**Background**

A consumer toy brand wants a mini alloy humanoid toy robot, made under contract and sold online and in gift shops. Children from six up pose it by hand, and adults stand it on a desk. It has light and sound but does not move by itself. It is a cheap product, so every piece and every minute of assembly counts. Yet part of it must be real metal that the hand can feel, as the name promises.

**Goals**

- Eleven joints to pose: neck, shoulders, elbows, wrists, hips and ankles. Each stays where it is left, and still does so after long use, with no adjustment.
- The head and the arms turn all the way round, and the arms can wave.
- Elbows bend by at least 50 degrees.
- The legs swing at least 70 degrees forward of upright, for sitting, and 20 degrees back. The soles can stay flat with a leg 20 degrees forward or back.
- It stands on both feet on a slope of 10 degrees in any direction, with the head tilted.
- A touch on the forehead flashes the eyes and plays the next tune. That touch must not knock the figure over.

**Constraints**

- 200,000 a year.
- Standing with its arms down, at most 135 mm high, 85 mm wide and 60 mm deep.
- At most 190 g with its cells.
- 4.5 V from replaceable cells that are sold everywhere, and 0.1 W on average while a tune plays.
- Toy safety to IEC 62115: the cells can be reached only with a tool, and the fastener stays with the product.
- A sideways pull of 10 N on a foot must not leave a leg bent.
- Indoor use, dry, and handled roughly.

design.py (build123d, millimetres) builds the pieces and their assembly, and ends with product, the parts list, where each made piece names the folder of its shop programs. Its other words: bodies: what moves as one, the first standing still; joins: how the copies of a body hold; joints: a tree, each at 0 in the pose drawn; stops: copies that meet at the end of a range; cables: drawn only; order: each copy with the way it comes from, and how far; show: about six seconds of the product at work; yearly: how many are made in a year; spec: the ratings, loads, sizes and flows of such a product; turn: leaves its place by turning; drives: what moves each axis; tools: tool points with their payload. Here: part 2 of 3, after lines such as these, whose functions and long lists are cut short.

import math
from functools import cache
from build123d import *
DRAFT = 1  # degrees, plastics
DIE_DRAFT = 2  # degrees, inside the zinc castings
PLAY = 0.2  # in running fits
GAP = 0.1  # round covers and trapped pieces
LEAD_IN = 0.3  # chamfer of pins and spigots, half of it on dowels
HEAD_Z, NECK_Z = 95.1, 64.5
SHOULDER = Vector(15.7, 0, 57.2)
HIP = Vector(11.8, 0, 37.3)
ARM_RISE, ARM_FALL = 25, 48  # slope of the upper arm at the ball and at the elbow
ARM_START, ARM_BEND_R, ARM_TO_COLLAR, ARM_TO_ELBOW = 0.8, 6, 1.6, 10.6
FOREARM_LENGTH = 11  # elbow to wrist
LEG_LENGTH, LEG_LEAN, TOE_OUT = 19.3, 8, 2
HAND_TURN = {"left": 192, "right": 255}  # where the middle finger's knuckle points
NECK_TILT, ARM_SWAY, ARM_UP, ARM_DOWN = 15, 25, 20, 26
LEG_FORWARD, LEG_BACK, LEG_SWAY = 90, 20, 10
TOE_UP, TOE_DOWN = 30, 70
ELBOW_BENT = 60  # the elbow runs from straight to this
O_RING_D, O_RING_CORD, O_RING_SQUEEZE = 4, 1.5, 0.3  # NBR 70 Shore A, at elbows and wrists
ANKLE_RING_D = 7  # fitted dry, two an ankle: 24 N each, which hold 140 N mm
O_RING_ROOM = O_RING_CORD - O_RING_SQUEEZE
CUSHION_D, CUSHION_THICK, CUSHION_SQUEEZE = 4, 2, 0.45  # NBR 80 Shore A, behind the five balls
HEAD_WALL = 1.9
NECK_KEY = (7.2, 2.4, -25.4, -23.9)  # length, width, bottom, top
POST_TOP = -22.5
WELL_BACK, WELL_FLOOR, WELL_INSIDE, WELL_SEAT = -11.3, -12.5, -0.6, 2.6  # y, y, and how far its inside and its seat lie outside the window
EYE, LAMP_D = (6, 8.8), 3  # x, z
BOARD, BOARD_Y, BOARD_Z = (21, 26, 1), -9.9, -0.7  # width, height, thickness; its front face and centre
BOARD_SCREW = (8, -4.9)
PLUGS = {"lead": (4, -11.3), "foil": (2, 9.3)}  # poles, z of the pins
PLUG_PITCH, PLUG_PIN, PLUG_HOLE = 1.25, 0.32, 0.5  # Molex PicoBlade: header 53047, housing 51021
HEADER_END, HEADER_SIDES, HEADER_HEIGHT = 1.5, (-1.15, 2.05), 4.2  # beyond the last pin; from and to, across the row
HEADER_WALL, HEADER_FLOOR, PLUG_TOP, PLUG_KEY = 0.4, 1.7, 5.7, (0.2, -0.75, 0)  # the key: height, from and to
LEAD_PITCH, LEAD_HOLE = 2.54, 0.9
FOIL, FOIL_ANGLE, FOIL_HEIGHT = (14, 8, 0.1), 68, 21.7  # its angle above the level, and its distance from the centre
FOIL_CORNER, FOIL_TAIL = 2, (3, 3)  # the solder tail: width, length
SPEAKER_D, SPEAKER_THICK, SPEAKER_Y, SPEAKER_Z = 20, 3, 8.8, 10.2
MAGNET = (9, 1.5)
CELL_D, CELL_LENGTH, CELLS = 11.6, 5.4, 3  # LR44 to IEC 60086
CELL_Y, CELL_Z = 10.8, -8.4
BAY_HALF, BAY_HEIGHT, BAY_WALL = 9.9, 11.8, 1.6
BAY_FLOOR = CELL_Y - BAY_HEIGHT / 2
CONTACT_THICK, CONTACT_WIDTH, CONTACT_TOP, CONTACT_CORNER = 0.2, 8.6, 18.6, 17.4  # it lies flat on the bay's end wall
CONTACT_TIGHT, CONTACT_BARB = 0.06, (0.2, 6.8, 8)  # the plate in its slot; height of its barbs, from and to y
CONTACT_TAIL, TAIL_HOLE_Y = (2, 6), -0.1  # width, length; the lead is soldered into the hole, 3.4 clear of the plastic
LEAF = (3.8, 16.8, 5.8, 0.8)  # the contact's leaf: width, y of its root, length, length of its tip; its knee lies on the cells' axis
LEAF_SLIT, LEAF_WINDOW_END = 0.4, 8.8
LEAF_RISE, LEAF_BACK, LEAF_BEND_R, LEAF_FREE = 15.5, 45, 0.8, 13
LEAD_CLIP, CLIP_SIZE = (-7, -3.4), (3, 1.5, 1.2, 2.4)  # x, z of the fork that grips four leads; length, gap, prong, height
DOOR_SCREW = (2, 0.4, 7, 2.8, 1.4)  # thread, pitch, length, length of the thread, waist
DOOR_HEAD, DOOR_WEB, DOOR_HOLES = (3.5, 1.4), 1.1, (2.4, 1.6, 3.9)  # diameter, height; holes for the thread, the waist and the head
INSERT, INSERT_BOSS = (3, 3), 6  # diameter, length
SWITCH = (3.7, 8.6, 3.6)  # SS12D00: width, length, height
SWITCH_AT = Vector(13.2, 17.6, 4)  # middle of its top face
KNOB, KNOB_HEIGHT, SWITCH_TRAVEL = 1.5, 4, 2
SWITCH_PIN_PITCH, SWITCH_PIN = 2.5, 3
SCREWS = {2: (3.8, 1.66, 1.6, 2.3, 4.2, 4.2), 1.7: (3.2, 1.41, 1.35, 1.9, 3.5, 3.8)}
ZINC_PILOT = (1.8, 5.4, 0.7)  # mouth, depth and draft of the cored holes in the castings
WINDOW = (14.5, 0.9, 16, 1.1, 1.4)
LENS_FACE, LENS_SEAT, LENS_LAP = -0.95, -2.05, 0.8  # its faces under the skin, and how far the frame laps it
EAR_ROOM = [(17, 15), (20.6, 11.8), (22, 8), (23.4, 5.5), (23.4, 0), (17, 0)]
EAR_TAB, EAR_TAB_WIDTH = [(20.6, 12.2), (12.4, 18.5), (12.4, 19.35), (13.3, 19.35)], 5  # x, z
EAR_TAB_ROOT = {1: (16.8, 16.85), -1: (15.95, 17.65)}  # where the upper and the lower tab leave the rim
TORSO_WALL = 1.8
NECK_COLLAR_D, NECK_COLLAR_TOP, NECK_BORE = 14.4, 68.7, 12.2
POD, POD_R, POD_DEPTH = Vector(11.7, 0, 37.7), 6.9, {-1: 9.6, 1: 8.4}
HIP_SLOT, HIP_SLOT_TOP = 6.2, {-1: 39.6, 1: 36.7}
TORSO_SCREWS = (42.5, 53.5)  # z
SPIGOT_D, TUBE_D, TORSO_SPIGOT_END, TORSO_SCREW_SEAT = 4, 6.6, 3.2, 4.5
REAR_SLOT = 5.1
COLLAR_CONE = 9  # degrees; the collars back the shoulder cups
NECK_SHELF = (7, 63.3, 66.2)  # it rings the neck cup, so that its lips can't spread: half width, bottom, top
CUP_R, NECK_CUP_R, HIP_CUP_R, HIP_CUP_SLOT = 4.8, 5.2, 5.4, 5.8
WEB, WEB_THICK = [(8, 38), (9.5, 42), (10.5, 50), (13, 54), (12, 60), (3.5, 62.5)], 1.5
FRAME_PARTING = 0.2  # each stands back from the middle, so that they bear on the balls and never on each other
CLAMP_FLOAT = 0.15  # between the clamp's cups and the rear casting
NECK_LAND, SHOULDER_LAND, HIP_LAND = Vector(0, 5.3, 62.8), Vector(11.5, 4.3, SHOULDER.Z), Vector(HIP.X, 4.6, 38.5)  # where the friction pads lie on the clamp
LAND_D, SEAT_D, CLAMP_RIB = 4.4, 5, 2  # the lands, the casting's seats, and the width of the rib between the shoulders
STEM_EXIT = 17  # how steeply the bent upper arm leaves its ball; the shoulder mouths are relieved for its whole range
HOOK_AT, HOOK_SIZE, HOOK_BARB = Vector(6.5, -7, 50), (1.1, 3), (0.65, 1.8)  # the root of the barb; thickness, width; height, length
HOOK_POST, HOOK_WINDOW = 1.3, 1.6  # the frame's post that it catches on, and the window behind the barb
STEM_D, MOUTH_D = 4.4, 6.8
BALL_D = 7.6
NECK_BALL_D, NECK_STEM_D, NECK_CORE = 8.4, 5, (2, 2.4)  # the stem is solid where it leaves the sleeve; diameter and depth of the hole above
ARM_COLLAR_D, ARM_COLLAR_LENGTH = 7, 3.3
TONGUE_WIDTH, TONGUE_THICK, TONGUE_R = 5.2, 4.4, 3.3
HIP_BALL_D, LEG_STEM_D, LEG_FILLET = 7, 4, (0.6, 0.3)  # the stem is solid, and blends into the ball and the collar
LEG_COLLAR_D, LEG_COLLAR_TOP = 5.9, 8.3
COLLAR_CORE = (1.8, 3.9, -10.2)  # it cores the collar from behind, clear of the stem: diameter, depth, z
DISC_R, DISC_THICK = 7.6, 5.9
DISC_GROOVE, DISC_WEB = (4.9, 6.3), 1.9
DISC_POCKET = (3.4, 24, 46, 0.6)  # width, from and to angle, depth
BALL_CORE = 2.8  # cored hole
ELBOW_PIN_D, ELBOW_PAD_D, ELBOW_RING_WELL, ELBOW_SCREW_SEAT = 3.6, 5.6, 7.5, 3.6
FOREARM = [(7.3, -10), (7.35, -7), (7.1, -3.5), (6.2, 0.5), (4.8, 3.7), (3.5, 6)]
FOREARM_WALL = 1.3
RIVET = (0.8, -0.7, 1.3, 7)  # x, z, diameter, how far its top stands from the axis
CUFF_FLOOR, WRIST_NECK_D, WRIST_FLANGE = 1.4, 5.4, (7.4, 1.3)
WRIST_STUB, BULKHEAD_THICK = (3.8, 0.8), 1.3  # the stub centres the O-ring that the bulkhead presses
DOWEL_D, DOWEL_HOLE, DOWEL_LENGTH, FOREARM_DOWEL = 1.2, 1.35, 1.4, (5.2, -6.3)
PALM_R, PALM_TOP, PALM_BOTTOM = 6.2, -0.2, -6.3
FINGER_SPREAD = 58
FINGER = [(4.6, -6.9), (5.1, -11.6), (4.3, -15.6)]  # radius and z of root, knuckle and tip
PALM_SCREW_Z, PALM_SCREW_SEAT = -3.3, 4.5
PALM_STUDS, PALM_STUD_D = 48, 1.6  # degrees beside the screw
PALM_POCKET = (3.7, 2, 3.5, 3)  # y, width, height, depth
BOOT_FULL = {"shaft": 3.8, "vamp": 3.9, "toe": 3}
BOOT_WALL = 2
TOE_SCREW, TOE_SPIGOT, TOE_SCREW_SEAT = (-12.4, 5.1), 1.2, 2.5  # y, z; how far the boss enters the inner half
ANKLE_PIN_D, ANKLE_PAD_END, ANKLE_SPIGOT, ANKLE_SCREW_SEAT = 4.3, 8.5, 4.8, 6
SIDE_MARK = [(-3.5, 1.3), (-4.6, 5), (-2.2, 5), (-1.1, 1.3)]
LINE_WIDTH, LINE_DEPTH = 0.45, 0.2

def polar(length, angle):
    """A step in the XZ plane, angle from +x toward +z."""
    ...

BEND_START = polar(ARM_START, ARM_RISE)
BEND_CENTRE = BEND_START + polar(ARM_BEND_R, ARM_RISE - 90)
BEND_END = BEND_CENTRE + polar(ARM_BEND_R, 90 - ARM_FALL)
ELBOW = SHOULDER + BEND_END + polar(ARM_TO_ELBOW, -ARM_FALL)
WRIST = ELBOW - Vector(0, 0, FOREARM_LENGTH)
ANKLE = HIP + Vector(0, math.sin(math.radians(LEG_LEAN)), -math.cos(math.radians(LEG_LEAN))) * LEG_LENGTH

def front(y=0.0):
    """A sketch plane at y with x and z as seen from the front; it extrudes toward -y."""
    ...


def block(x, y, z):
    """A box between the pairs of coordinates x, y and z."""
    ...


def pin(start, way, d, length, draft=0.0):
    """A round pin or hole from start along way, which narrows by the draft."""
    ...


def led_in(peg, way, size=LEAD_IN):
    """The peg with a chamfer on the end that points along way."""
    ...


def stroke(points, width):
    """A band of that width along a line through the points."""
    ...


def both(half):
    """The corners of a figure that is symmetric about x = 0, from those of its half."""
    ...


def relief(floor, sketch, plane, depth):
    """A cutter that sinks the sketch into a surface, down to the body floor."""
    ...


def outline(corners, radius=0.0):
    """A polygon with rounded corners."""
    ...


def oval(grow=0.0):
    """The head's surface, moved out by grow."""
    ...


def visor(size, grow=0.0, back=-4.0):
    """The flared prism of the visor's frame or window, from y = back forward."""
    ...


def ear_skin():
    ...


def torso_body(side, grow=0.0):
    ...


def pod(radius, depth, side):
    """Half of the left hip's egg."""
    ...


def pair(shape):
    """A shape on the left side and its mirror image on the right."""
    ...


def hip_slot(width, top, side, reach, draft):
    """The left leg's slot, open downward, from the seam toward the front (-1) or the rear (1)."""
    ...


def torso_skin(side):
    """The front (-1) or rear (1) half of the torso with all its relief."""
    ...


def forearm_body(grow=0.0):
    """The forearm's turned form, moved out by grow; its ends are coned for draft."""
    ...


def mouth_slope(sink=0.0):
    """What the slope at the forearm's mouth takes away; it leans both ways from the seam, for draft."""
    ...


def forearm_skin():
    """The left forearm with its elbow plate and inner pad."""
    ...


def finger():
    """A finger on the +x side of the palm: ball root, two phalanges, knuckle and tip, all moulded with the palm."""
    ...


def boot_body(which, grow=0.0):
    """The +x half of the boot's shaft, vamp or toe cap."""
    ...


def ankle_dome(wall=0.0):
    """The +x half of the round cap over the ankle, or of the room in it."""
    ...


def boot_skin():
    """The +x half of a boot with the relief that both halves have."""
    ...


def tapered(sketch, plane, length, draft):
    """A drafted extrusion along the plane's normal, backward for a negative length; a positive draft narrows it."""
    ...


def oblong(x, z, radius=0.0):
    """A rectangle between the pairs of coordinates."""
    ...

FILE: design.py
def make_eye_well():
    """A deep blue reflector cup under the smoked lens, which spreads the lamps' light over the whole window"""
    with BuildPart() as well:
        add(oval(LENS_SEAT) & visor(WINDOW, LENS_LAP, WELL_BACK))
        add([visor(WINDOW, WELL_INSIDE, WELL_FLOOR), *lamp_holes()], mode=Mode.SUBTRACT)
    return well.part


def lamp_holes():
    return pair(pin((EYE[0], BOARD_Y, EYE[1]), (0, -1, 0), LAMP_D + 0.3, 3))


@cache
def make_left_ear():
    with BuildPart() as ear:
        add(ear_skin())
        add(oval(-HEAD_WALL), mode=Mode.SUBTRACT)
        with BuildSketch():
            add(outline(EAR_ROOM))
        revolve(axis=Axis.X, mode=Mode.SUBTRACT)
        with BuildSketch(front(0)):  # tabs that lie behind the shells
            add([outline([(x, s * z) for x, z in [*EAR_TAB, root, (root[0] + 1, root[1] - 0.4)][::s]]) for s, root in EAR_TAB_ROOT.items()])
        extrude(amount=EAR_TAB_WIDTH / 2, both=True)
    return ear.part


def make_right_ear():
    return mirror(make_left_ear(), about=Plane.YZ)


def foil_edge():
    """Half of the foil's outline, with its solder tail: x, y, corner radius."""
    x, y, tail = FOIL[0] / 2, FOIL[1] / 2, FOIL_TAIL[0] / 2
    return [(tail, -y - FOIL_TAIL[1], 1), (tail, -y, 0.5), (x, -y, FOIL_CORNER), (x, y, FOIL_CORNER)]


def make_touch_foil():
    """It lies on a flat land inside the forehead; its lead is soldered to the tail before it is stuck in"""
    with BuildPart() as foil:
        with BuildSketch() as blank:
            add(outline(both([(x, y) for x, y, _ in foil_edge()])))
            for x, y, radius in foil_edge():
                fillet([v for v in blank.vertices() if math.dist((abs(v.X), v.Y), (x, y)) < 0.01], radius)
        extrude(amount=FOIL[2])
    return foil.part


def leaf_line():
    """Both sides of the contact's leaf, first the one that faces the bay's end, as (y, z): root, two bends and the tip."""
    _, root, length, tip = LEAF
    way = lambda a: Vector(-math.cos(math.radians(a)), math.sin(math.radians(a)))
    side = lambda a: Vector(math.sin(math.radians(a)), math.cos(math.radians(a)))
    first = Vector(root, 0) + side(0) * (LEAF_BEND_R + CONTACT_THICK)
    up = first - side(LEAF_RISE) * (LEAF_BEND_R + CONTACT_THICK)
    knee = up + way(LEAF_RISE) * length
    down = knee - side(LEAF_RISE) * LEAF_BEND_R + side(LEAF_RISE - LEAF_BACK) * LEAF_BEND_R
    points = [Vector(root, 0), up, knee, down, down + way(LEAF_RISE - LEAF_BACK) * tip]
    angles = [0, LEAF_RISE, LEAF_RISE, LEAF_RISE - LEAF_BACK, LEAF_RISE - LEAF_BACK]
    return points, [p + side(a) * CONTACT_THICK for p, a in zip(points, angles)]


LEAF_WINDOW = LEAF[0] + 2 * LEAF_SLIT


def contact_edge():
    """Half of the contact's outline: tail, barb, and the corner that is cut away under the door."""
    tail, half, (barb, start, end) = CONTACT_TAIL[0] / 2, CONTACT_WIDTH / 2, CONTACT_BARB
    return [(tail, BAY_FLOOR - CONTACT_TAIL[1]), (tail, BAY_FLOOR), (half, BAY_FLOOR), (half, start), (half + barb, end), (half, end), (half, CONTACT_CORNER), (LEAF_WINDOW / 2, CONTACT_TOP)]


def make_cell_contact():
    """A plate whose barbs bite into the bay's slot, with a sprung leaf and a solder tail"""
    under, over = leaf_line()
    with BuildPart() as contact:
        with BuildSketch():
            add(outline(both(contact_edge())))
            add(oblong((-LEAF_WINDOW / 2, LEAF_WINDOW / 2), (LEAF_WINDOW_END, LEAF[1])), mode=Mode.SUBTRACT)
            with Locations(*[(s * (LEAF[0] + LEAF_SLIT) / 2, LEAF[1]) for s in (1, -1)]):  # the slits end round
                Circle(LEAF_SLIT / 2, mode=Mode.SUBTRACT)
            with Locations((0, TAIL_HOLE_Y)):
                Circle(LEAD_HOLE / 2, mode=Mode.SUBTRACT)
        extrude(amount=CONTACT_THICK)
        with BuildSketch(Plane.YZ):
            with BuildLine():
                for row in (under, over):
                    TangentArc(row[0], row[1], tangent=(-1, 0))
                    Line(row[1], row[2])
                    TangentArc(row[2], row[3], tangent=row[2] - row[1])
                    Line(row[3], row[4])
                Line(under[0], over[0])
                Line(under[4], over[4])
            make_face()
        extrude(amount=LEAF[0] / 2, both=True)
    return contact.part


def on_board(x, z):
    """A place in the head, as the board sees it from behind."""
    return -x, z - BOARD_Z


def poles(name):
    """Where the pins of a plug stand along its row."""
    count = PLUGS[name][0]
    return [(k - (count - 1) / 2) * PLUG_PITCH for k in range(count)]


def make_board():
    with BuildPart() as board:
        with BuildSketch():
            RectangleRounded(*BOARD[:2], 1)
            with Locations(*[on_board(s * BOARD_SCREW[0], BOARD_SCREW[1]) for s in (1, -1)]):
                Circle(SCREWS[1.7][3] / 2, mode=Mode.SUBTRACT)
            with Locations(*[on_board(s * EYE[0] + k * LEAD_PITCH / 2, EYE[1]) for s in (1, -1) for k in (1, -1)]):
                Circle(LEAD_HOLE / 2, mode=Mode.SUBTRACT)
            with Locations(*[on_board(x, z) for name, (_, z) in PLUGS.items() for x in poles(name)]):
                Circle(PLUG_HOLE / 2, mode=Mode.SUBTRACT)
        extrude(amount=BOARD[2])
    return board.part


def ball_core(way):
    """The hole that cores out a ball from behind."""
    return pin(Vector(way) * -5, way, BALL_CORE, 6.5, DRAFT)


def make_neck_post():
    """A ball, a stem and a cross key that the head's sleeve traps"""
    length, width, bottom, top = NECK_KEY
    rise = HEAD_Z - NECK_Z
    with BuildPart() as post:
        Sphere(NECK_BALL_D / 2)
        Cylinder(NECK_STEM_D / 2, rise + POST_TOP, align=(Align.CENTER, Align.CENTER, Align.MIN))
        add(block((-length / 2, length / 2), (-width / 2, width / 2), (rise + bottom, rise + top)))
        add([ball_core((0, 0, 1)), pin((0, 0, rise + POST_TOP), (0, 0, -1), *NECK_CORE, DRAFT)], mode=Mode.SUBTRACT)
    return post.part


# ---------------------------------------------------------------- torso

CUP_GAP = {-1: 0, 1: CLAMP_FLOAT}
COLLAR_BORE = {side: 2 * (CUP_R + gap) / math.cos(math.radians(COLLAR_CONE)) for side, gap in CUP_GAP.items()}
WEB_FACE = FRAME_PARTING + WEB_THICK
LANDS = [NECK_LAND, *(Vector(s * land.X, land.Y, land.Z) for land in (SHOULDER_LAND, HIP_LAND) for s in (1, -1))]


@cache
def torso_shell(side):
    """The front shell's collars, pods and neck shelf back the five front cups; the rear shell stands clear of the rear ones."""
    half, bottom, top = NECK_SHELF
    with BuildPart() as shelf:
        add(tapered(oblong((-half, half), (bottom, top)), front(0), -12 * side, -DIE_DRAFT))
        add(cup(NECK_CUP_R + CUP_GAP[side], (0, 0, NECK_Z), (0, 0, 1)), mode=Mode.SUBTRACT)
    with BuildPart() as room:
        add(pin((0, 0, NECK_Z - 1), (0, 0, 1), NECK_BORE, 8))
        add(pin((-SHOULDER.X, 0, SHOULDER.Z), (1, 0, 0), COLLAR_BORE[side], 2 * SHOULDER.X))
        add(pair(pin(SHOULDER, (1, 0, 0), COLLAR_BORE[side], 3, COLLAR_CONE)))
        split(bisect_by=Plane((0, 0, 0), z_dir=(0, side, 0)))
        add(pair(pod(HIP_CUP_R + CUP_GAP[side], HIP_CUP_R + CUP_GAP[side], side)))
        add(torso_body(side, -TORSO_WALL))
        add(shelf.part, mode=Mode.SUBTRACT)
    with BuildPart() as shell:
        add(torso_skin(side))
        add(room.part, mode=Mode.SUBTRACT)
        add(leg_slots(side), mode=Mode.SUBTRACT)
    return shell.part


def leg_slots(side):
    return pair(hip_slot(HIP_SLOT, HIP_SLOT_TOP[side], side, *((14, -DRAFT) if side < 0 else (REAR_SLOT, DIE_DRAFT))))


def make_torso_front():
    with BuildPart() as bosses:
        for z in TORSO_SCREWS:
            add(led_in(pin((0, TORSO_SPIGOT_END, z), (0, -1, 0), SPIGOT_D - 0.1, 18, -1.4), (0, 1, 0)))
            for size in ((7.2, 0.9), (0.9, 7.2)):  # ribs that back the socket frame
                add(tapered(oblong((-size[0] / 2, size[0] / 2), (z - size[1] / 2, z + size[1] / 2)), front(-WEB_FACE), 14, -1.5))
        add(torso_body(-1, -TORSO_WALL * 0.6).fuse(block((-9, 9), (0, 5), (35, 60))), mode=Mode.INTERSECT)
    with BuildPart() as casting:
        add(torso_shell(-1))
        add(bosses.part)
        add([pin((0, TORSO_SPIGOT_END, z), (0, -1, 0), *ZINC_PILOT) for z in TORSO_SCREWS], mode=Mode.SUBTRACT)
    return casting.part


def make_torso_rear():
    _, _, _, clear, counterbore, _ = SCREWS[2]
    back = Vector(0, 1, 0)
    seats = [land + back * (CUSHION_THICK - CUSHION_SQUEEZE) for land in LANDS]
    with BuildPart() as tubes:
        add([pin((0, WEB_FACE + 2 * CLAMP_FLOAT, z), back, TUBE_D, 10, -DIE_DRAFT) for z in TORSO_SCREWS])
        add([pin(seat, back, SEAT_D + 0.6, 6, -DIE_DRAFT) for seat in seats[:3]])
        add(torso_body(1, -TORSO_WALL * 0.6), mode=Mode.INTERSECT)
    with BuildPart() as casting:
        add(torso_shell(1))
        add(tubes.part)
        add([pin(seat, -back, SEAT_D, 3, -DIE_DRAFT) for seat in seats], mode=Mode.SUBTRACT)
        for z in TORSO_SCREWS:
            add([pin((0, TORSO_SPIGOT_END, z), -back, SPIGOT_D + 0.05, 2, -3), pin((0, 0, z), back, clear, 5), pin((0, TORSO_SCREW_SEAT, z), back, counterbore, 9, -DIE_DRAFT)], mode=Mode.SUBTRACT)
    return casting.part


MOUTH_OUT, NECK_MOUTH_OUT = (math.sqrt(d**2 - MOUTH_D**2) / 2 for d in (BALL_D, NECK_BALL_D))  # from a ball's centre to the mouth of its cup


def cup(radius, centre, way, mouth=None):
    """A ball about the centre, cut off at the mouth along way."""
    with BuildPart() as ball:
        with Locations(Plane(centre, x_dir=(0, 1, 0), z_dir=way)):
            Sphere(radius)
        if mouth:
            split(bisect_by=Plane(Vector(centre) + Vector(way) * mouth, z_dir=way), keep=Keep.BOTTOM)
    return ball.part


def socket_half(side, ribs=()):
    """A web with the front (-1) or the rear (1) halves of the five cups; only their mouths show."""
    neck, up, out = Vector(0, 0, NECK_Z), (0, 0, 1), (1, 0, 0)
    with BuildPart() as half:
        with BuildSketch(front(0)):
            add(outline(both(WEB), 1))
            with Locations(*[(0, z) for z in TORSO_SCREWS]):
                Circle(SPIGOT_D / 2 + 0.12, mode=Mode.SUBTRACT)
        extrude(amount=WEB_FACE, dir=(0, side, 0))
        add([cup(NECK_CUP_R, neck, up, NECK_MOUTH_OUT), *pair(cup(CUP_R, SHOULDER, out, MOUTH_OUT)), *pair(cup(HIP_CUP_R, POD, out)), *ribs])
        add([cup(NECK_BALL_D / 2, neck, up), *pair(cup(BALL_D / 2, SHOULDER, out)), *pair(cup(HIP_BALL_D / 2, HIP, out))], mode=Mode.SUBTRACT)
        for way in (polar(1, STEM_EXIT + ARM_UP), polar(1, STEM_EXIT).rotate(Axis.Z, side * ARM_SWAY)):
            add(pair(pin(SHOULDER + way * 2, way, STEM_D + PLAY, 3)), mode=Mode.SUBTRACT)
        add(cup_slots(side), mode=Mode.SUBTRACT)
        split(bisect_by=Plane((0, side * FRAME_PARTING, 0), z_dir=(0, side, 0)))
    return half.part


def cup_slots(side):
    return pair(hip_slot(HIP_CUP_SLOT, HIP_SLOT_TOP[side] - GAP, side, 8, -DRAFT))


def beside_hook(inner, outer, grow=0.0):
    """A rectangle as wide as the left hook, between two distances from its inner face."""
    half = HOOK_SIZE[1] / 2 + grow
    return oblong((HOOK_AT.X + inner, HOOK_AT.X + outer), (HOOK_AT.Z - half, HOOK_AT.Z + half))


def hook_window():
    """The room behind the left hook's barb, through the clamp's web."""
    return tapered(beside_hook(-HOOK_WINDOW, 0, GAP), front(HOOK_AT.Y), HOOK_AT.Y - WEB_FACE - 1, -0.5)


def hook():
    """The clamp's left snap arm, with a lead-in of 30 degrees."""
    barb, length = HOOK_BARB
    with BuildPart() as arm:
        add(tapered(beside_hook(-barb, HOOK_SIZE[0]), front(FRAME_PARTING), FRAME_PARTING - HOOK_AT.Y + length, 0.5))
        chamfer(arm.faces().sort_by(Axis.Y)[0].edges().sort_by(Axis.X)[0], 0.8, 1.4, reference=arm.faces().sort_by(Axis.Y)[0])
    return arm.part


def make_socket_frame():
    """The clamp's two hooks pass through its windows and catch on its posts"""
    face = -1.5 * GAP
    with BuildPart() as frame:
        add(socket_half(-1))
        add(pair(tapered(beside_hook(face, HOOK_SIZE[0] + HOOK_BARB[0], PLAY), front(0), WEB_FACE + 1, 0)), mode=Mode.SUBTRACT)
        add(pair(tapered(beside_hook(face - HOOK_POST, face), front(-WEB_FACE), -HOOK_AT.Y - WEB_FACE - GAP, 0.5)))
    return frame.part


def make_socket_clamp():
    """It snaps onto the frame, which shuts the five balls in; it still floats on them, and five rubber pads press it on"""
    x, y, z = SHOULDER_LAND
    rib = tapered(oblong((-x, x), (z, z + CLAMP_RIB)), front(y - 0.2), y - 1.2, -DRAFT)
    with BuildPart() as clamp:
        add(socket_half(1, [rib, *(pin(land, (0, -1, 0), LAND_D, land.Y - 1, -DRAFT) for land in LANDS[:3])]))
        add(pair(hook()))
        add([*pair(pin(HIP_LAND, (0, 1, 0), 2 * HIP_CUP_R, 2)), *pair(hook_window())], mode=Mode.SUBTRACT)
    return clamp.part


def make_friction_pad():
    """A self-adhesive rubber disc at its free thickness; the rear casting squeezes it"""
    with BuildPart() as cushion:
        with BuildSketch():
            Circle(CUSHION_D / 2)
        extrude(amount=CUSHION_THICK)
    return cushion.part


# ---------------------------------------------------------------- arms

ELBOW_REST = 90 - ARM_FALL  # how far the elbow is bent as it stands


def make_upper_arm():
    """Origin at the shoulder ball."""
    way, elbow = polar(1, -ARM_FALL), ELBOW - SHOULDER
    collar = BEND_END + way * (ARM_TO_COLLAR - ARM_COLLAR_LENGTH / 2)
    with BuildPart() as ring:
        add(pin(collar, way, ARM_COLLAR_D, ARM_COLLAR_LENGTH))
        fillet(ring.edges().filter_by(GeomType.CIRCLE), 0.6)
    with BuildPart() as arm:
        with BuildSketch(Plane(BEND_START, x_dir=(0, 1, 0), z_dir=polar(1, ARM_RISE))):
            Circle(STEM_D / 2)
        revolve(axis=Axis(BEND_CENTRE, (0, 1, 0)), revolution_arc=ARM_RISE + ARM_FALL + 5)
        add(cup(BALL_D / 2, (0, 0, 0), (1, 0, 0)))
        add(ring.part)
        with BuildSketch(Plane(elbow, x_dir=-way, z_dir=(0, -1, 0))):
            Circle(TONGUE_R)
            Rectangle((elbow - collar).length - 1, TONGUE_WIDTH, align=(Align.MIN, Align.CENTER))
            Circle((ELBOW_PIN_D + PLAY) / 2, mode=Mode.SUBTRACT)
        extrude(amount=TONGUE_THICK / 2, both=True)
        add(ball_core((1, 0, 0)), mode=Mode.SUBTRACT)
    return arm.part


def swept(half, low, high, reach):
    """What a bar of that half width covers as it swings about the origin from one angle to the other."""
    at = lambda r, a: Vector(r * math.cos(math.radians(a)), r * math.sin(math.radians(a)))
    return outline([(0, 0), at(half, low - 90), at(half, low - 90) + at(reach, low), at(1.5 * reach, (low + high) / 2), at(half, high + 90) + at(reach, high), at(half, high + 90)])


def elbow_slot():
    """The tongue's way in the front shell; its ends are the elbow's stops."""
    return tapered(swept(TONGUE_WIDTH / 2, 90, 90 + ELBOW_BENT, 9), front(0), TONGUE_THICK / 2 + PLAY, 0)


FOREARM_DOWELS = [Vector(s * FOREARM_DOWEL[0], 0, FOREARM_DOWEL[1]) for s in (1, -1)]
ELBOW_CHEEK = TONGUE_THICK / 2  # the O-ring in front of the tongue presses it on the rear shell's pad
FLANGE_TOP = CUFF_FLOOR + WRIST_FLANGE[1]  # the O-ring on top of it presses it on the cuff's floor


@cache
def forearm_shell():
    """What the left forearm's two shells share, as the front one; origin at the elbow."""
    out, floor = Vector(0, -1, 0), CUFF_FLOOR - FOREARM_LENGTH
    with BuildPart() as room:
        with BuildSketch(Plane.YZ):
            with BuildLine():
                wall = [(r - FOREARM_WALL, z) for r, z in FOREARM[1:-1]]
                foot, top = (wall[0][0] - 0.05, floor + 0.1), (FOREARM[-1][0] - 0.8, FOREARM[-1][1] - FOREARM_WALL + 0.2)
                Spline(foot, *wall, top)
                Polyline(top, (0, top[1] + 0.1), (0, floor - 0.1), foot)
            make_face()
        revolve(axis=Axis.Z)
        add(mouth_slope(FOREARM_WALL - 0.2), mode=Mode.SUBTRACT)
        add([pin(p - out, out, 3.2, 8, -DRAFT) for p in FOREARM_DOWELS], mode=Mode.SUBTRACT)
        with BuildSketch(Plane.YZ):  # bulkhead, with a lead-in for the O-ring
            low, lean = FLANGE_TOP + O_RING_ROOM - FOREARM_LENGTH, 8 * math.tan(math.radians(DRAFT))
            add(outline([(0.5, low + 2 * LEAD_IN), (0.5, low + BULKHEAD_THICK), (-8, low + BULKHEAD_THICK + lean), (-8, low - lean), (-0.5, low)]))
        extrude(amount=8, both=True, mode=Mode.SUBTRACT)
    with BuildPart() as shell:
        add(forearm_skin())
        add([room.part, pin((0, 0, floor + 1), (0, 0, -1), WRIST_NECK_D + PLAY, 4)], mode=Mode.SUBTRACT)
        split(bisect_by=front(0))
        add(elbow_slot(), mode=Mode.SUBTRACT)
    return shell.part


def elbow_pad(y, d):
    """A round pad from y out to the wall of the front (y < 0) or the rear shell."""
    return pin((0, y, 0), (0, y, 0), d, 5, -DRAFT) & forearm_body(-FOREARM_WALL / 2)


@cache
def forearm_front():
    x, z, d, top = RIVET
    back, seat = Vector(0, 1, 0), ELBOW_CHEEK + O_RING_ROOM
    with BuildPart() as shell:
        add(forearm_shell())
        add(pin((x, -top, z), back, d - 0.4, 0.8, -30))
        add(elbow_pad(-seat, O_RING_D + 2 * O_RING_CORD - 0.4))
        add(pin(back * -seat, back, ELBOW_RING_WELL, O_RING_CORD, -DRAFT), mode=Mode.SUBTRACT)
        add(led_in(pin(back * -seat, back, ELBOW_PIN_D, seat + ELBOW_CHEEK, 0.5), back))
        add([led_in(pin(p, back, DOWEL_D, DOWEL_LENGTH), back, LEAD_IN / 2) for p in FOREARM_DOWELS])
        add(pin(back * ELBOW_CHEEK, -back, SCREWS[1.7][2], 2 * ELBOW_CHEEK + 2.6), mode=Mode.SUBTRACT)
    return shell.part


@cache
def forearm_rear():
    _, _, _, clear, counterbore, _ = SCREWS[1.7]
    back = Vector(0, 1, 0)
    with BuildPart() as shell:
        add(forearm_shell().mirror(Plane.XZ))
        add(elbow_pad(ELBOW_CHEEK, ELBOW_PAD_D))
        add([pin((0, 0, 0), back, clear, 5), pin(back * ELBOW_SCREW_SEAT, back, counterbore, 5, -DRAFT), *[pin(p, back, DOWEL_HOLE, DOWEL_LENGTH + 0.3) for p in FOREARM_DOWELS]], mode=Mode.SUBTRACT)
    return shell.part


def make_left_forearm_front():
    return forearm_front()


def make_left_forearm_rear():
    return forearm_rear()


def make_right_forearm_front():
    return mirror(forearm_front(), about=Plane.YZ)


def make_right_forearm_rear():
    return mirror(forearm_rear(), about=Plane.YZ)


WRIST_DOWEL_Z = CUFF_FLOOR - 0.2


def palm_half(side):
    """The back (1) or the thumb's side (-1) of the palm, with half of the wrist spigot."""
    y, width, height, depth = PALM_POCKET
    flange, neck, stub, top = WRIST_FLANGE[0] / 2, WRIST_NECK_D / 2, WRIST_STUB[0] / 2, FLANGE_TOP + WRIST_STUB[1]
    with BuildPart() as half:
        with BuildSketch(Plane.YZ) as section:
            Polygon((0, PALM_BOTTOM), (PALM_R, PALM_BOTTOM), (PALM_R, PALM_TOP - 0.1), (neck, PALM_TOP), (neck, CUFF_FLOOR), (flange, CUFF_FLOOR + 0.03),
                    (flange, FLANGE_TOP - 0.06), (stub, FLANGE_TOP), (stub - 0.15, top - 0.06), (0, top), align=None)
            fillet(section.vertices().group_by(Axis.X)[-1].sort_by(Axis.Y)[0], 0.6)
        revolve(axis=Axis.Z)
        split(bisect_by=Plane((0, 0, 0), z_dir=(side, 0, 0)))
        for s in (1, -1):
            add(tapered(oblong((s * y - width / 2, s * y + width / 2), (PALM_SCREW_Z - height / 2, PALM_SCREW_Z + height / 2), 0.7), Plane.YZ, side * depth, DRAFT), mode=Mode.SUBTRACT)
    return half.part

def make_hand():
    """The back of the hand with three fingers."""
    # The grooves between the fingers run along the mould's pull
    groove = PALM_R * math.sin(math.radians(FINGER_SPREAD / 2))
    with BuildPart() as hand:
        add(palm_half(1))
        add([block((math.sqrt(PALM_R**2 - groove**2) - 0.45, PALM_R + 1), (s * groove - 0.35, s * groove + 0.35), (PALM_BOTTOM - 1, 0)) for s in (1, -1)], mode=Mode.SUBTRACT)
        add([finger().rotate(Axis.Z, k * FINGER_SPREAD) for k in (-1, 0, 1)])
        add(led_in(pin((0, 0, WRIST_DOWEL_Z), (-1, 0, 0), DOWEL_D, DOWEL_LENGTH - 0.2), (-1, 0, 0), LEAD_IN / 2))
        add(pin((0, 0, PALM_SCREW_Z), (1, 0, 0), SCREWS[1.7][2], 4.4), mode=Mode.SUBTRACT)
    return hand.part


def make_palm_cover():
    """The inside of the hand with the thumb."""
    _, _, _, clear, counterbore, _ = SCREWS[1.7]
    inward = Vector(-1, 0, 0)
    with BuildPart() as cover:
        add(palm_half(-1))
        add(finger().rotate(Axis.Z, 180))
        for s in (1, -1):
            way = inward.rotate(Axis.Z, s * PALM_STUDS)
            add(pin(way * (PALM_R - 0.3) + Vector(0, 0, PALM_SCREW_Z), way, PALM_STUD_D + 0.7, 0.7, 45))
        add([pin((0, 0, PALM_SCREW_Z), inward, clear, PALM_R, -0.5), pin((-PALM_SCREW_SEAT, 0, PALM_SCREW_Z), inward, counterbore, 3, -DRAFT),
             pin((0, 0, WRIST_DOWEL_Z), inward, DOWEL_HOLE, DOWEL_LENGTH)], mode=Mode.SUBTRACT)
    return cover.part


# ---------------------------------------------------------------- legs and boots

def disc_pocket():
    """The recess in the front of the ankle disc."""
    width, low, high, depth = DISC_POCKET
    at = lambda a: Vector(-math.sin(math.radians(a)), math.cos(math.radians(a))) * (DISC_R - depth) - Vector(0, LEG_LENGTH)
    with BuildPart() as pocket:
        with BuildSketch(Plane.YZ):
            add(outline([at(low), at(high), at(high) - Vector(6, 0.3), at(low) - Vector(6, -0.3)]))
        extrude(amount=width / 2, both=True)
    return pocket.part


def make_leg():
    """Origin at the hip ball, the stem pointing down."""
    ankle, collar_end, (core, depth, core_z) = Vector(0, 0, -LEG_LENGTH), DISC_R - 1 - LEG_LENGTH, COLLAR_CORE
    with BuildPart() as leg:
        with BuildSketch(Plane.YZ):
            Polygon((0, 0), (0, collar_end), (LEG_COLLAR_D / 2, collar_end), (LEG_COLLAR_D / 2, -LEG_COLLAR_TOP - 1.2), (LEG_COLLAR_D / 2 - 0.6, -LEG_COLLAR_TOP),
                    (LEG_STEM_D / 2, -LEG_COLLAR_TOP), (LEG_STEM_D / 2, 0), align=None)
        revolve(axis=Axis.Z)
        add(cup(HIP_BALL_D / 2, (0, 0, 0), (0, 0, 1)))
        for k, radius in zip((-1, 0), LEG_FILLET):
            stem = next(f for f in leg.faces().filter_by(GeomType.CYLINDER) if abs(f.radius - LEG_STEM_D / 2) < 0.01)
            fillet(stem.edges().filter_by(GeomType.CIRCLE).group_by(Axis.Z)[k], radius)
        for s in (1, -1):
            face = ankle + Vector(s * DISC_THICK / 2, 0, 0)
            add(pin(ankle, (s, 0, 0), 2 * DISC_R, DISC_THICK / 2 + 0.02, DRAFT))
            add(pin(face + Vector(s, 0, 0), (-s, 0, 0), 2 * DISC_GROOVE[1], 1 + (DISC_THICK - DISC_WEB) / 2, DRAFT) - pin(face + Vector(s, 0, 0), (-s, 0, 0), 2 * DISC_GROOVE[0], 5, -DRAFT), mode=Mode.SUBTRACT)
        add([pin(ankle - Vector(5, 0, 0), (1, 0, 0), ANKLE_PIN_D + PLAY, 10), disc_pocket(), ball_core((0, 0, -1))], mode=Mode.SUBTRACT)
        add(pin((0, LEG_COLLAR_D / 2, core_z), (0, -1, 0), core, depth, DRAFT), mode=Mode.SUBTRACT)
    return leg.part


ANKLE_SLOT = DISC_THICK / 2 + PLAY  # half width
ANKLE_CHEEK = DISC_THICK / 2 + O_RING_ROOM  # an O-ring lies on each side of the disc
ANKLE_STEP = ANKLE_SLOT + GAP  # the face of the step that centres it


@cache
def ankle_pad():
    """The seat of an ankle ring, cut off where it is half way into the wall."""
    step, seat = ANKLE_RING_D / 2 - 0.1, ANKLE_RING_D / 2 + O_RING_CORD - 0.2
    with BuildPart() as pad:
        with BuildSketch(Plane((0, 0, ANKLE.Z), x_dir=(1, 0, 0), z_dir=(0, 1, 0))):
            add(outline([(ANKLE_STEP, 0), (ANKLE_STEP, step - 0.2), (ANKLE_CHEEK, step), (ANKLE_CHEEK, seat), (ANKLE_PAD_END, seat + 0.15), (ANKLE_PAD_END, 0)]))
        revolve(axis=Axis((0, 0, ANKLE.Z), (1, 0, 0)))
        add(boot_body("shaft", -BOOT_WALL / 2) + ankle_dome(BOOT_WALL / 2), mode=Mode.INTERSECT)
    return pad.part


def ankle_slot():
    """The leg's way in the +x half of the boot; its ends are the ankle's stops."""
    plane = Plane.YZ.shift_origin((0, 0, ANKLE.Z))
    return tapered(swept(LEG_COLLAR_D / 2, 90 + LEG_LEAN - TOE_DOWN, 90 + LEG_LEAN + TOE_UP, 14), plane, ANKLE_SLOT, 0)


@cache
def boot_shell():
    with BuildPart() as room:
        add([boot_body(which, -BOOT_WALL) for which in BOOT_FULL])
        add([ankle_dome(BOOT_WALL), pin((0, 0, ANKLE.Z), (1, 0, 0), 2 * DISC_R + 0.6, ANKLE_SLOT, DIE_DRAFT)])
        split(bisect_by=Plane((0, 0, BOOT_WALL - 0.1), z_dir=(-math.tan(math.radians(DIE_DRAFT)), 0, 1)))
    with BuildPart() as shell:
        add(boot_skin())
        add(room.part, mode=Mode.SUBTRACT)
        add(ankle_slot(), mode=Mode.SUBTRACT)
    return shell.part


@cache
def boot_outer():
    """The half with the ankle pin and the screw boss, on the +x side."""
    out, (y, z) = (1, 0, 0), TOE_SCREW
    with BuildPart() as casting:
        add(boot_shell())
        add(relief(boot_body("shaft", -LINE_DEPTH), stroke(SIDE_MARK, LINE_WIDTH), Plane.YZ.offset(5), 8), mode=Mode.SUBTRACT)
        add([ankle_pad(), led_in(pin((ANKLE_CHEEK, 0, ANKLE.Z), (-1, 0, 0), ANKLE_PIN_D, ANKLE_CHEEK + ANKLE_SPIGOT, 1), (-1, 0, 0))])
        add([led_in(pin((-TOE_SPIGOT, y, z), out, SPIGOT_D, TOE_SPIGOT + 8.3, -DIE_DRAFT), (-1, 0, 0)), tapered(oblong((y - 0.8, y + 0.8), (BOOT_WALL - 0.6, z)), Plane.YZ.offset(0.3), 8, -DIE_DRAFT)])
        add([pin((-ANKLE_SPIGOT, 0, ANKLE.Z), out, *ZINC_PILOT), pin((-TOE_SPIGOT, y, z), out, *ZINC_PILOT)], mode=Mode.SUBTRACT)
    return casting.part


@cache
def boot_inner():
    """The half that the screws go through, on the +x side."""
    _, _, _, clear, counterbore, _ = SCREWS[2]
    out, (y, z) = (1, 0, 0), TOE_SCREW
    with BuildPart() as casting:
        add(boot_shell())
        add([ankle_pad(), pin((0, y, z), out, TUBE_D + 0.2, 8.2, -DIE_DRAFT)])
        for at, socket, d, seat in ((Vector(0, 0, ANKLE.Z), ANKLE_SPIGOT, SPIGOT_D + 0.15, ANKLE_SCREW_SEAT), (Vector(0, y, z), TOE_SPIGOT, SPIGOT_D + 0.15, TOE_SCREW_SEAT)):
            add([pin(at + Vector(socket, 0, 0), (-1, 0, 0), d, 2, -3), pin(at, out, clear, 7), pin(at + Vector(seat, 0, 0), out, counterbore, 9, -DIE_DRAFT)], mode=Mode.SUBTRACT)
    return casting.part


def make_left_boot_outer():
    return boot_outer()


def make_left_boot_inner():
    return mirror(boot_inner(), about=Plane.YZ)


def make_right_boot_outer():
    return mirror(boot_outer(), about=Plane.YZ)


def make_right_boot_inner():
    return boot_inner()


# ---------------------------------------------------------------- bought parts

def tapping_screw(d, length):
    head, height, *_ = SCREWS[d]
    with BuildPart() as screw:
        with BuildSketch(Plane.XZ):
            Polygon((0, -length), (0.1 * d, -length), (d / 2, 0.8 * d - length), (d / 2, 0), (head / 2, 0), (head / 2, 0.58 * height), (0.65 * d, height), (0, height), align=None)
        revolve(axis=Axis.Z)
        with BuildSketch(Plane.XY.offset(height)):
            Rectangle(1.1 * d, 0.25 * d)
            Rectangle(0.25 * d, 1.1 * d)
        extrude(amount=-0.5 * height, mode=Mode.SUBTRACT)
    return screw.part


def make_screw():
    return tapping_screw(2, 6)


def make_small_screw():
    return tapping_screw(1.7, 5)


def make_elbow_screw():
    return tapping_screw(1.7, 6)


def make_palm_screw():
    return tapping_screw(1.7, 8)


def make_door_screw():
    """A captive pan-head screw with a waisted shank."""
    (d, _, length, thread, waist), (head, height) = DOOR_SCREW, DOOR_HEAD
    with BuildPart() as screw:
        with BuildSketch(Plane.XZ):
            Polygon((0, -length), (waist / 2, -length), (d / 2, LEAD_IN - length), (d / 2, thread - length), (waist / 2, thread - length), (waist / 2, 0),
                    (head / 2, 0), (head / 2, 0.58 * height), (0.6 * d, height), (0, height), align=None)
        revolve(axis=Axis.Z)
        with BuildSketch(Plane.XY.offset(height)):
            Rectangle(d, 0.25 * d)
            Rectangle(0.25 * d, d)
        extrude(amount=-0.5 * height, mode=Mode.SUBTRACT)
    return screw.part


def make_door_insert():
    """Brass, set with heat."""
    with BuildPart() as insert:
        with BuildSketch():
            Circle(INSERT[0] / 2)
            Circle(DOOR_SCREW[0] / 2, mode=Mode.SUBTRACT)
        extrude(amount=-INSERT[1])
    return insert.part


def rubber_ring(bore):
    """At its free size; each one is squeezed along its axis."""
    with BuildPart() as ring:
        Torus((bore + O_RING_CORD) / 2, O_RING_CORD / 2)
    return ring.part


def make_o_ring():
    return rubber_ring(O_RING_D)


def make_ankle_ring():
    return rubber_ring(ANKLE_RING_D)


def plug_outline(name):
    """A plug's section, with a key at each end that lets it in one way only."""
    half, (low, high), (key, *span) = poles(name)[-1] + HEADER_END - HEADER_WALL - PLUG_KEY[0], HEADER_SIDES, PLUG_KEY
    return oblong((-half, half), (low + HEADER_WALL, high - HEADER_WALL)) + oblong((-half - key, half + key), span)


def header(name):
    """An upright socket; the board's face is z = 0."""
    half = poles(name)[-1] + HEADER_END
    with BuildPart() as socket:
        extrude(oblong((-half, half), HEADER_SIDES), HEADER_HEIGHT, dir=(0, 0, 1))
        extrude(Plane.XY.offset(HEADER_FLOOR) * plug_outline(name), HEADER_HEIGHT, dir=(0, 0, 1), mode=Mode.SUBTRACT)
        add([pin((x, 0, -2.2), (0, 0, 1), PLUG_PIN, 2.2 + HEADER_HEIGHT - 0.4) for x in poles(name)])
    return socket.part


def housing(name):
    """A plug with its crimped contacts, as it sits in the socket."""
    with BuildPart() as plug:
        extrude(Plane.XY.offset(HEADER_FLOOR) * plug_outline(name), PLUG_TOP - HEADER_FLOOR, dir=(0, 0, 1))
        add([pin((x, 0, 0), (0, 0, 1), PLUG_PIN, HEADER_HEIGHT) for x in poles(name)], mode=Mode.SUBTRACT)
    return plug.part


def make_lead_socket():
    return header("lead")


def make_foil_socket():
    return header("foil")


def make_lead_plug():
    return housing("lead")


def make_foil_plug():
    return housing("foil")


def make_eye_led():
    """A 3 mm lamp with a diffusing, wide-angle body, on leads at 2.54."""
    with BuildPart() as led:
        Cylinder(LAMP_D / 2, 5.16, align=(Align.CENTER, Align.CENTER, Align.MIN))
        fillet(led.edges().sort_by(Axis.Z)[-1], 1.35)
        Cylinder(1.9, 1, align=(Align.CENTER, Align.CENTER, Align.MIN))
        with Locations((LEAD_PITCH / 2, 0), (-LEAD_PITCH / 2, 0)):
            Box(0.5, 0.5, 4, align=(Align.CENTER, Align.CENTER, Align.MAX))
    return led.part


def make_cell():
    """LR44 (IEC 60086), the minus cap up."""
    with BuildPart() as cell:
        Cylinder(CELL_D / 2, CELL_LENGTH - 0.4, align=(Align.CENTER, Align.CENTER, Align.MIN))
        fillet(cell.edges().filter_by(GeomType.CIRCLE), 0.4)
        Cylinder(4.6, CELL_LENGTH, align=(Align.CENTER, Align.CENTER, Align.MIN))
    return cell.part


SPEAKER_TAGS = [(s * 2.5, -7) for s in (1, -1)]


def make_speaker():
    """Its rim stands on z = 0, the magnet points up."""
    with BuildPart() as speaker:
        with BuildSketch(Plane.XZ):
            Polygon((0, 0.9), (SPEAKER_D / 2 - 1.2, 0.4), (SPEAKER_D / 2 - 1.2, 0), (SPEAKER_D / 2, 0), (SPEAKER_D / 2, SPEAKER_THICK - 1), (SPEAKER_D / 2 - 1, SPEAKER_THICK),
                    (MAGNET[0] / 2, SPEAKER_THICK), (MAGNET[0] / 2, SPEAKER_THICK + MAGNET[1]), (0, SPEAKER_THICK + MAGNET[1]), align=None)
        revolve(axis=Axis.Z)
        with Locations(*[(x, y, SPEAKER_THICK) for x, y in SPEAKER_TAGS]):
            Box(2, 1.6, 0.8)
    return speaker.part


def make_switch_body():
    """Its top face is z = 0; the knob slides along y."""
    with BuildPart() as body:
        Box(*SWITCH, align=(Align.CENTER, Align.CENTER, Align.MAX))
        Box(KNOB + 0.1, KNOB + SWITCH_TRAVEL, 1, align=(Align.CENTER, Align.CENTER, Align.MAX), mode=Mode.SUBTRACT)
        with Locations((0, 0, -1.05)):
            Box(KNOB + 1.1, KNOB + SWITCH_TRAVEL + 2.4, 1.3, mode=Mode.SUBTRACT)
        with Locations(*[(0, k * SWITCH_PIN_PITCH, -SWITCH[2]) for k in (-1, 0, 1)]):
            Box(0.6, 0.4, SWITCH_PIN, align=(Align.CENTER, Align.CENTER, Align.MAX))
    return body.part


def make_switch_knob():
    with BuildPart() as knob:
        with Locations((0, 0, -1.05)):
            Box(KNOB + 1, KNOB + 2, 1.2)
            Box(KNOB, KNOB, KNOB_HEIGHT + 1.05, align=(Align.CENTER, Align.CENTER, Align.MIN))
    return knob.part


# ---------------------------------------------------------------- the product

SIDES = {"left": 1, "right": -1}
HEAD = Pos(0, 0, HEAD_Z)
BACK, AHEAD = Vector(0, 1, 0), Vector(0, -1, 0)
BOARD_PLANE = Plane((0, BOARD_Y, BOARD_Z), x_dir=(-1, 0, 0), z_dir=BACK)
SPEAKER_PLANE = Plane((0, SPEAKER_Y, SPEAKER_Z), x_dir=(1, 0, 0), z_dir=AHEAD)
SWITCH_PLANE = Plane(SWITCH_AT, x_dir=(-1, 0, 0), z_dir=BACK)


def sided(point, s):
    return Vector(s * point.X, point.Y, point.Z)


def facing(point, way):
    """The place of a round piece whose +z points along way."""
    return Plane(point, z_dir=way).location


def hand_place(side):
    return Pos(sided(WRIST, SIDES[side])) * Rot(0, 0, HAND_TURN[side])


def leg_place(s):
    return Pos(sided(HIP, s)) * Rot(0, 0, s * TOE_OUT) * Rot(LEG_LEAN, 0, 0)


def boot_place(s):
    return Pos(s * HIP.X, 0, 0) * Rot(0, 0, s * TOE_OUT) * Pos(0, ANKLE.Y, 0)


def xyz(v):
    return [round(c, 4) for c in v]


def in_head(x, y, z):
    return xyz((x, y, z + HEAD_Z))


def lead(colour, *points):
    """A 0.8 mm lead in the head through the points, each with the way it runs there."""
    return {"d": 0.8, "finish": f"{colour} plastic", "through": [["head", in_head(*point), xyz(Vector(way).normalized())] for point, way in points]}


def plug_place(name):
    return BOARD_PLANE.location * Pos(*on_board(0, PLUGS[name][1]), BOARD[2])


def pole(name, number):
    """Where a lead enters its plug."""
    return tuple((plug_place(name) * Pos(poles(name)[number - 1], sum(HEADER_SIDES) / 2, PLUG_TOP)).position), AHEAD


def to_plug(number):
    """The way of one of the four leads from the back of the head: through the fork, round a loop of slack and into the plug."""
    (x, z), wide, deep = LEAD_CLIP, (0.4, -0.4, -0.4, 0.4)[number - 1], (0.4, 0.4, -0.4, -0.4)[number - 1]
    y, (_, end_y, end_z) = BAY_FLOOR - BAY_WALL - 1.1 + deep, pole("lead", number)[0]
    return [((x + 2, y, z + 0.8 * wide), (-1, 0, 0)), ((x - 2, y, z + 0.8 * wide), (-1, 0, 0)), ((-15.5 - wide, y - 0.8, -8.3), (0, -0.05, -1)),
            ((-11, y - 1.1, -13 - wide), (1, 0, 0)), ((x + 1, end_y + 6.7 - 0.85 * number, end_z - 0.6 - wide), (1, 0, 0.2)), pole("lead", number)]


def switch_pin(k):
    return SWITCH_AT.X, SWITCH_AT.Y - SWITCH[2] - SWITCH_PIN, SWITCH_AT.Z + k * SWITCH_PIN_PITCH


def contact_tail(s):
    return s * (BAY_HALF - CONTACT_THICK / 2), TAIL_HOLE_Y, CELL_Z


def speaker_tag(k):
    return tuple(SPEAKER_PLANE.from_local_coords((*SPEAKER_TAGS[k], SPEAKER_THICK + 0.4)))


def put(copies, way, travel):
    return {"put": [copies] if isinstance(copies, str) else copies, "from": xyz(way), "travel": travel}


def made(name, material, finish, **more):
    return {name: {"folder": name.lower().replace(" ", "_"), "material": material, "finish": finish, **more}}


BLUE, WHITE, BLACK = "#1533cc paint", "white plastic", "#1c1c1e plastic"
HEAD_SCREW_COPIES = [f"Screw-{k}" for k in (1, 2, 3, 4)]
PAD_COPIES = [f"Friction pad-{k}" for k in range(1, len(LANDS) + 1)]
bodies = {
    "torso": ["Torso front-1", "Torso rear-1", "Socket frame-1", "Socket clamp-1", *PAD_COPIES, "Screw-5", "Screw-6"],
    "head": ["Head front-1", "Head rear-1", "Left ear-1", "Right ear-1", "Visor frame-1", "Visor lens-1", "Eye well-1", "Touch foil-1", "Board-1", "Eye LED-1", "Eye LED-2", "Speaker-1", "Switch body-1",
             "Cell contact-1", "Cell contact-2", "Cell-1", "Cell-2", "Cell-3", "Cell door-1", "Neck post-1", *HEAD_SCREW_COPIES, "Small screw-1", "Small screw-2", "Door screw-1", "Door insert-1",
             "Lead socket-1", "Foil socket-1", "Lead plug-1", "Foil plug-1"],
    "switch": ["Switch knob-1"]}
joints = [
    {"name": "neck", "type": "ball", "on": "torso", "moves": "head", "at": [0, 0, NECK_Z], "axis": [0, 0, 1], "range": {"tilt": [-NECK_TILT, NECK_TILT], "lean": [-NECK_TILT, NECK_TILT], "turn": [-180, 180]},
     "holds_by": ["Socket clamp-1", "Neck post-1"]},
    {"name": "switch", "type": "slide", "on": "head", "moves": "switch", "at": in_head(*SWITCH_AT), "axis": [0, 0, 1], "range": [0, SWITCH_TRAVEL], "holds_by": ["Switch body-1", "Switch knob-1"]}]
stops = [{"joint": "switch", "at": at, "between": ["Switch body-1", "Switch knob-1"]} for at in (0, SWITCH_TRAVEL)]
limb_steps = []
for n, (side, s) in enumerate(SIDES.items(), 1):
    arm, hand, cover, leg = f"Upper arm-{n}", f"Hand-{n}", f"Palm cover-{n}", f"Leg-{n}"
    shell, lid, outer, inner = (f"{side.title()} {part}-1" for part in ("forearm front", "forearm rear", "boot outer", "boot inner"))
    other = "right" if s > 0 else "left"
    boot_screws = [f"Screw-{5 + 2 * n}", f"Screw-{6 + 2 * n}"]
    elbow_ring, wrist_ring, outer_ring, inner_ring = f"O-ring-{n}", f"O-ring-{2 + n}", f"Ankle ring-{2 * n - 1}", f"Ankle ring-{2 * n}"
    thumb_way, ankle_axis = Vector(-1, 0, 0).rotate(Axis.Z, HAND_TURN[side]), Vector(1, 0, 0).rotate(Axis.Z, s * TOE_OUT)
    bodies |= {f"{side} upper arm": [arm], f"{side} forearm": [shell, lid, elbow_ring, f"Elbow screw-{n}"], f"{side} hand": [hand, cover, wrist_ring, f"Palm screw-{n}"],
               f"{side} leg": [leg], f"{side} boot": [outer, inner, outer_ring, inner_ring, *boot_screws]}
    # Nothing locks a shoulder or a hip: "after" only moves the hands and the other boot out of the way of a full turn or a sideways sway
    joints += [
        {"name": f"{side} shoulder", "type": "ball", "on": "torso", "moves": f"{side} upper arm", "at": xyz(sided(SHOULDER, s)), "axis": [1, 0, 0],
         "range": {"tilt": [-ARM_SWAY, ARM_SWAY], "lean": sorted((s * ARM_UP, -s * ARM_DOWN)), "turn": [-180, 180]}, "after": {f"{side} elbow": -ELBOW_REST}, "holds_by": ["Socket clamp-1", arm]},
        {"name": f"{side} elbow", "type": "hinge", "on": f"{side} upper arm", "moves": f"{side} forearm", "at": xyz(sided(ELBOW, s)), "axis": [0, s, 0],
         "range": [-ELBOW_REST, ELBOW_BENT - ELBOW_REST], "holds_by": [elbow_ring, arm]},
        {"name": f"{side} wrist", "type": "hinge", "on": f"{side} forearm", "moves": f"{side} hand", "at": xyz(sided(WRIST, s)), "axis": [0, 0, 1], "holds_by": [wrist_ring, shell]},
        {"name": f"{side} hip", "type": "ball", "on": "torso", "moves": f"{side} leg", "at": xyz(sided(HIP, s)), "axis": [0, 0, 1],
         "range": {"tilt": [-LEG_SWAY, LEG_SWAY], "lean": [-LEG_BACK, LEG_FORWARD], "turn": [-180, 180]},
         "after": {f"{other} hip.lean": LEG_FORWARD, **{f"{each} elbow": -ELBOW_REST for each in SIDES}}, "lifted": True, "holds_by": ["Socket clamp-1", leg]},
        {"name": f"{side} ankle", "type": "hinge", "on": f"{side} leg", "moves": f"{side} boot", "at": xyz((boot_place(s) * Pos(0, 0, ANKLE.Z)).position), "axis": xyz(ankle_axis),
         "range": [-TOE_UP, TOE_DOWN], "lifted": True, "holds_by": [outer_ring, leg]}]
    stops += [{"joint": f"{side} elbow", "at": at, "between": [shell, arm]} for at in (-ELBOW_REST, ELBOW_BENT - ELBOW_REST)]
    stops += [{"joint": f"{side} ankle", "at": at, "between": [outer, leg]} for at in (-TOE_UP, TOE_DOWN)]
    limb_steps += [
        {"group": f"{side} hand", "steps": [{"put": [hand]}, put(cover, thumb_way, 10), put(f"Palm screw-{n}", thumb_way, 12), put(wrist_ring, (0, 0, 1), 5)]},
        {"group": f"{side} arm", "steps": [{"put": [shell]}, put(elbow_ring, BACK, 12), put(arm, BACK, 12), put(f"@{side} hand", BACK, 15), put(lid, BACK, 12), put(f"Elbow screw-{n}", BACK, 12)]},
        {"group": f"{side} leg", "steps": [{"put": [outer]}, *(put(copy, ankle_axis * -s, 12) for copy in (outer_ring, leg, inner_ring, inner)), put(boot_screws, ankle_axis * -s, 16)]}]

product = {
    "name": "Mini alloy humanoid toy robot",
    "yearly": 200000,
    "pieces": {
        **made("Head front", "ABS", WHITE), **made("Head rear", "ABS", WHITE), **made("Cell door", "ABS", WHITE),
        **made("Left ear", "ABS", BLUE), **made("Right ear", "ABS", BLUE),
        **made("Visor frame", "ABS", "silver paint"), **made("Visor lens", "PC", "#14161a clear"),  # smoked
        **made("Eye well", "ABS", "#080e99 plastic"),  # it gives back a third of the lamps' blue and 3 % of daylight: the window glows when lit, and looks black when not
        **made("Touch foil", "copper", "copper"), **made("Cell contact", "stainless spring steel 301", "nickel", flexible=True),
        **made("Board", "FR4", "black"), **made("Neck post", "acetal (POM)", BLACK),
        **made("Torso front", "zinc", BLUE), **made("Torso rear", "zinc", BLUE),
        **made("Socket frame", "ABS", WHITE), **made("Socket clamp", "ABS", WHITE), **made("Friction pad", "rubber NBR", "black rubber"),
        **made("Upper arm", "acetal (POM)", BLACK), **made("Leg", "acetal (POM)", BLACK),
        **made("Left forearm front", "ABS", WHITE), **made("Left forearm rear", "ABS", WHITE), **made("Right forearm front", "ABS", WHITE), **made("Right forearm rear", "ABS", WHITE),
        **made("Hand", "PA6", BLACK), **made("Palm cover", "PA6", BLACK),
        **made("Left boot outer", "zinc", BLUE), **made("Left boot inner", "zinc", BLUE), **made("Right boot outer", "zinc", BLUE), **made("Right boot inner", "zinc", BLUE),
        "Screw": {"bought": "TAPPING 2x6", "finish": "nickel"},
        "Small screw": {"bought": "TAPPING 1.7x5", "finish": "nickel"},
        "Elbow screw": {"bought": "TAPPING 1.7x6", "finish": "nickel"},
        "Palm screw": {"bought": "TAPPING 1.7x8", "finish": "nickel"},
        "Door screw": {"bought": "captive pan-head screw M2x7 with waisted shank", "finish": "nickel", "material": "steel", "grams": 0.2,
                       "threads": [{"male": True, "d": DOOR_SCREW[0], "pitch": DOOR_SCREW[1], "from": [0, 0, DOOR_SCREW[3] - DOOR_SCREW[2]], "to": [0, 0, -DOOR_SCREW[2]]}]},
        "Door insert": {"bought": "INSERT M2x3", "finish": "brass"},
        "O-ring": {"bought": "ORING 4x1.5", "finish": "black rubber"},
        "Ankle ring": {"bought": "ORING 7x1.5", "finish": "black rubber"},
        "Eye LED": {"bought": "blue diffused LED 3 mm, 120 degrees, 20 mA", "finish": "#2a7bff clear", "material": "acrylic", "grams": 0.1},
        "Lead socket": {"bought": "socket PicoBlade 53047, 4 poles, 1 A", "finish": WHITE, "material": "PA6", "grams": 0.1},
        "Foil socket": {"bought": "socket PicoBlade 53047, 2 poles, 1 A", "finish": WHITE, "material": "PA6", "grams": 0.06},
        "Lead plug": {"bought": "plug PicoBlade 51021, 4 poles, 1 A", "finish": WHITE, "material": "PA6", "grams": 0.07},
        "Foil plug": {"bought": "plug PicoBlade 51021, 2 poles, 1 A", "finish": WHITE, "material": "PA6", "grams": 0.04},
        "Cell": {"bought": "LR44 alkaline button cell 1.5 V 110 mAh", "finish": "nickel", "material": "steel", "grams": 1.9},
        "Speaker": {"bought": "film speaker 20 mm 100 ohm 0.1 W", "finish": "zinc steel", "material": "steel", "grams": 2.4},
        "Switch body": {"bought": "slide switch SS12D00 50 V 0.3 A", "finish": "nickel", "material": "steel", "grams": 0.25},
        "Switch knob": {"bought": "slide switch SS12D00 50 V 0.3 A", "finish": "black plastic", "material": "acetal (POM)", "grams": 0.03}},
    "bodies": bodies,
    "joins": [["Visor frame-1", "Head front-1", "glue"], ["Touch foil-1", "Head front-1", "glue"], ["Speaker-1", "Head rear-1", "glue"], ["Switch body-1", "Head rear-1", "glue"],
              *[[f"Eye LED-{k}", "Board-1", "solder"] for k in (1, 2)], *[[f"Cell contact-{k}", "Head rear-1", "press"] for k in (1, 2)],
              *[[f"{name} socket-1", "Board-1", "solder"] for name in ("Lead", "Foil")], *[[f"{name} plug-1", f"{name} socket-1", "press"] for name in ("Lead", "Foil")],
              ["Door insert-1", "Head rear-1", "press"], ["Socket clamp-1", "Socket frame-1", "snap"], *[[copy, "Socket clamp-1", "glue"] for copy in PAD_COPIES]],
    "joints": joints,
    "stops": stops,
    "drives": [],  # every joint is posed by hand and held by friction
    "tools": [{"on": f"Hand-{n}", "at": xyz(sided(WRIST, s) + Vector(0, 0, FINGER[-1][1])), "payload_kg": 0} for n, s in enumerate(SIDES.values(), 1)],  # the hands grip nothing
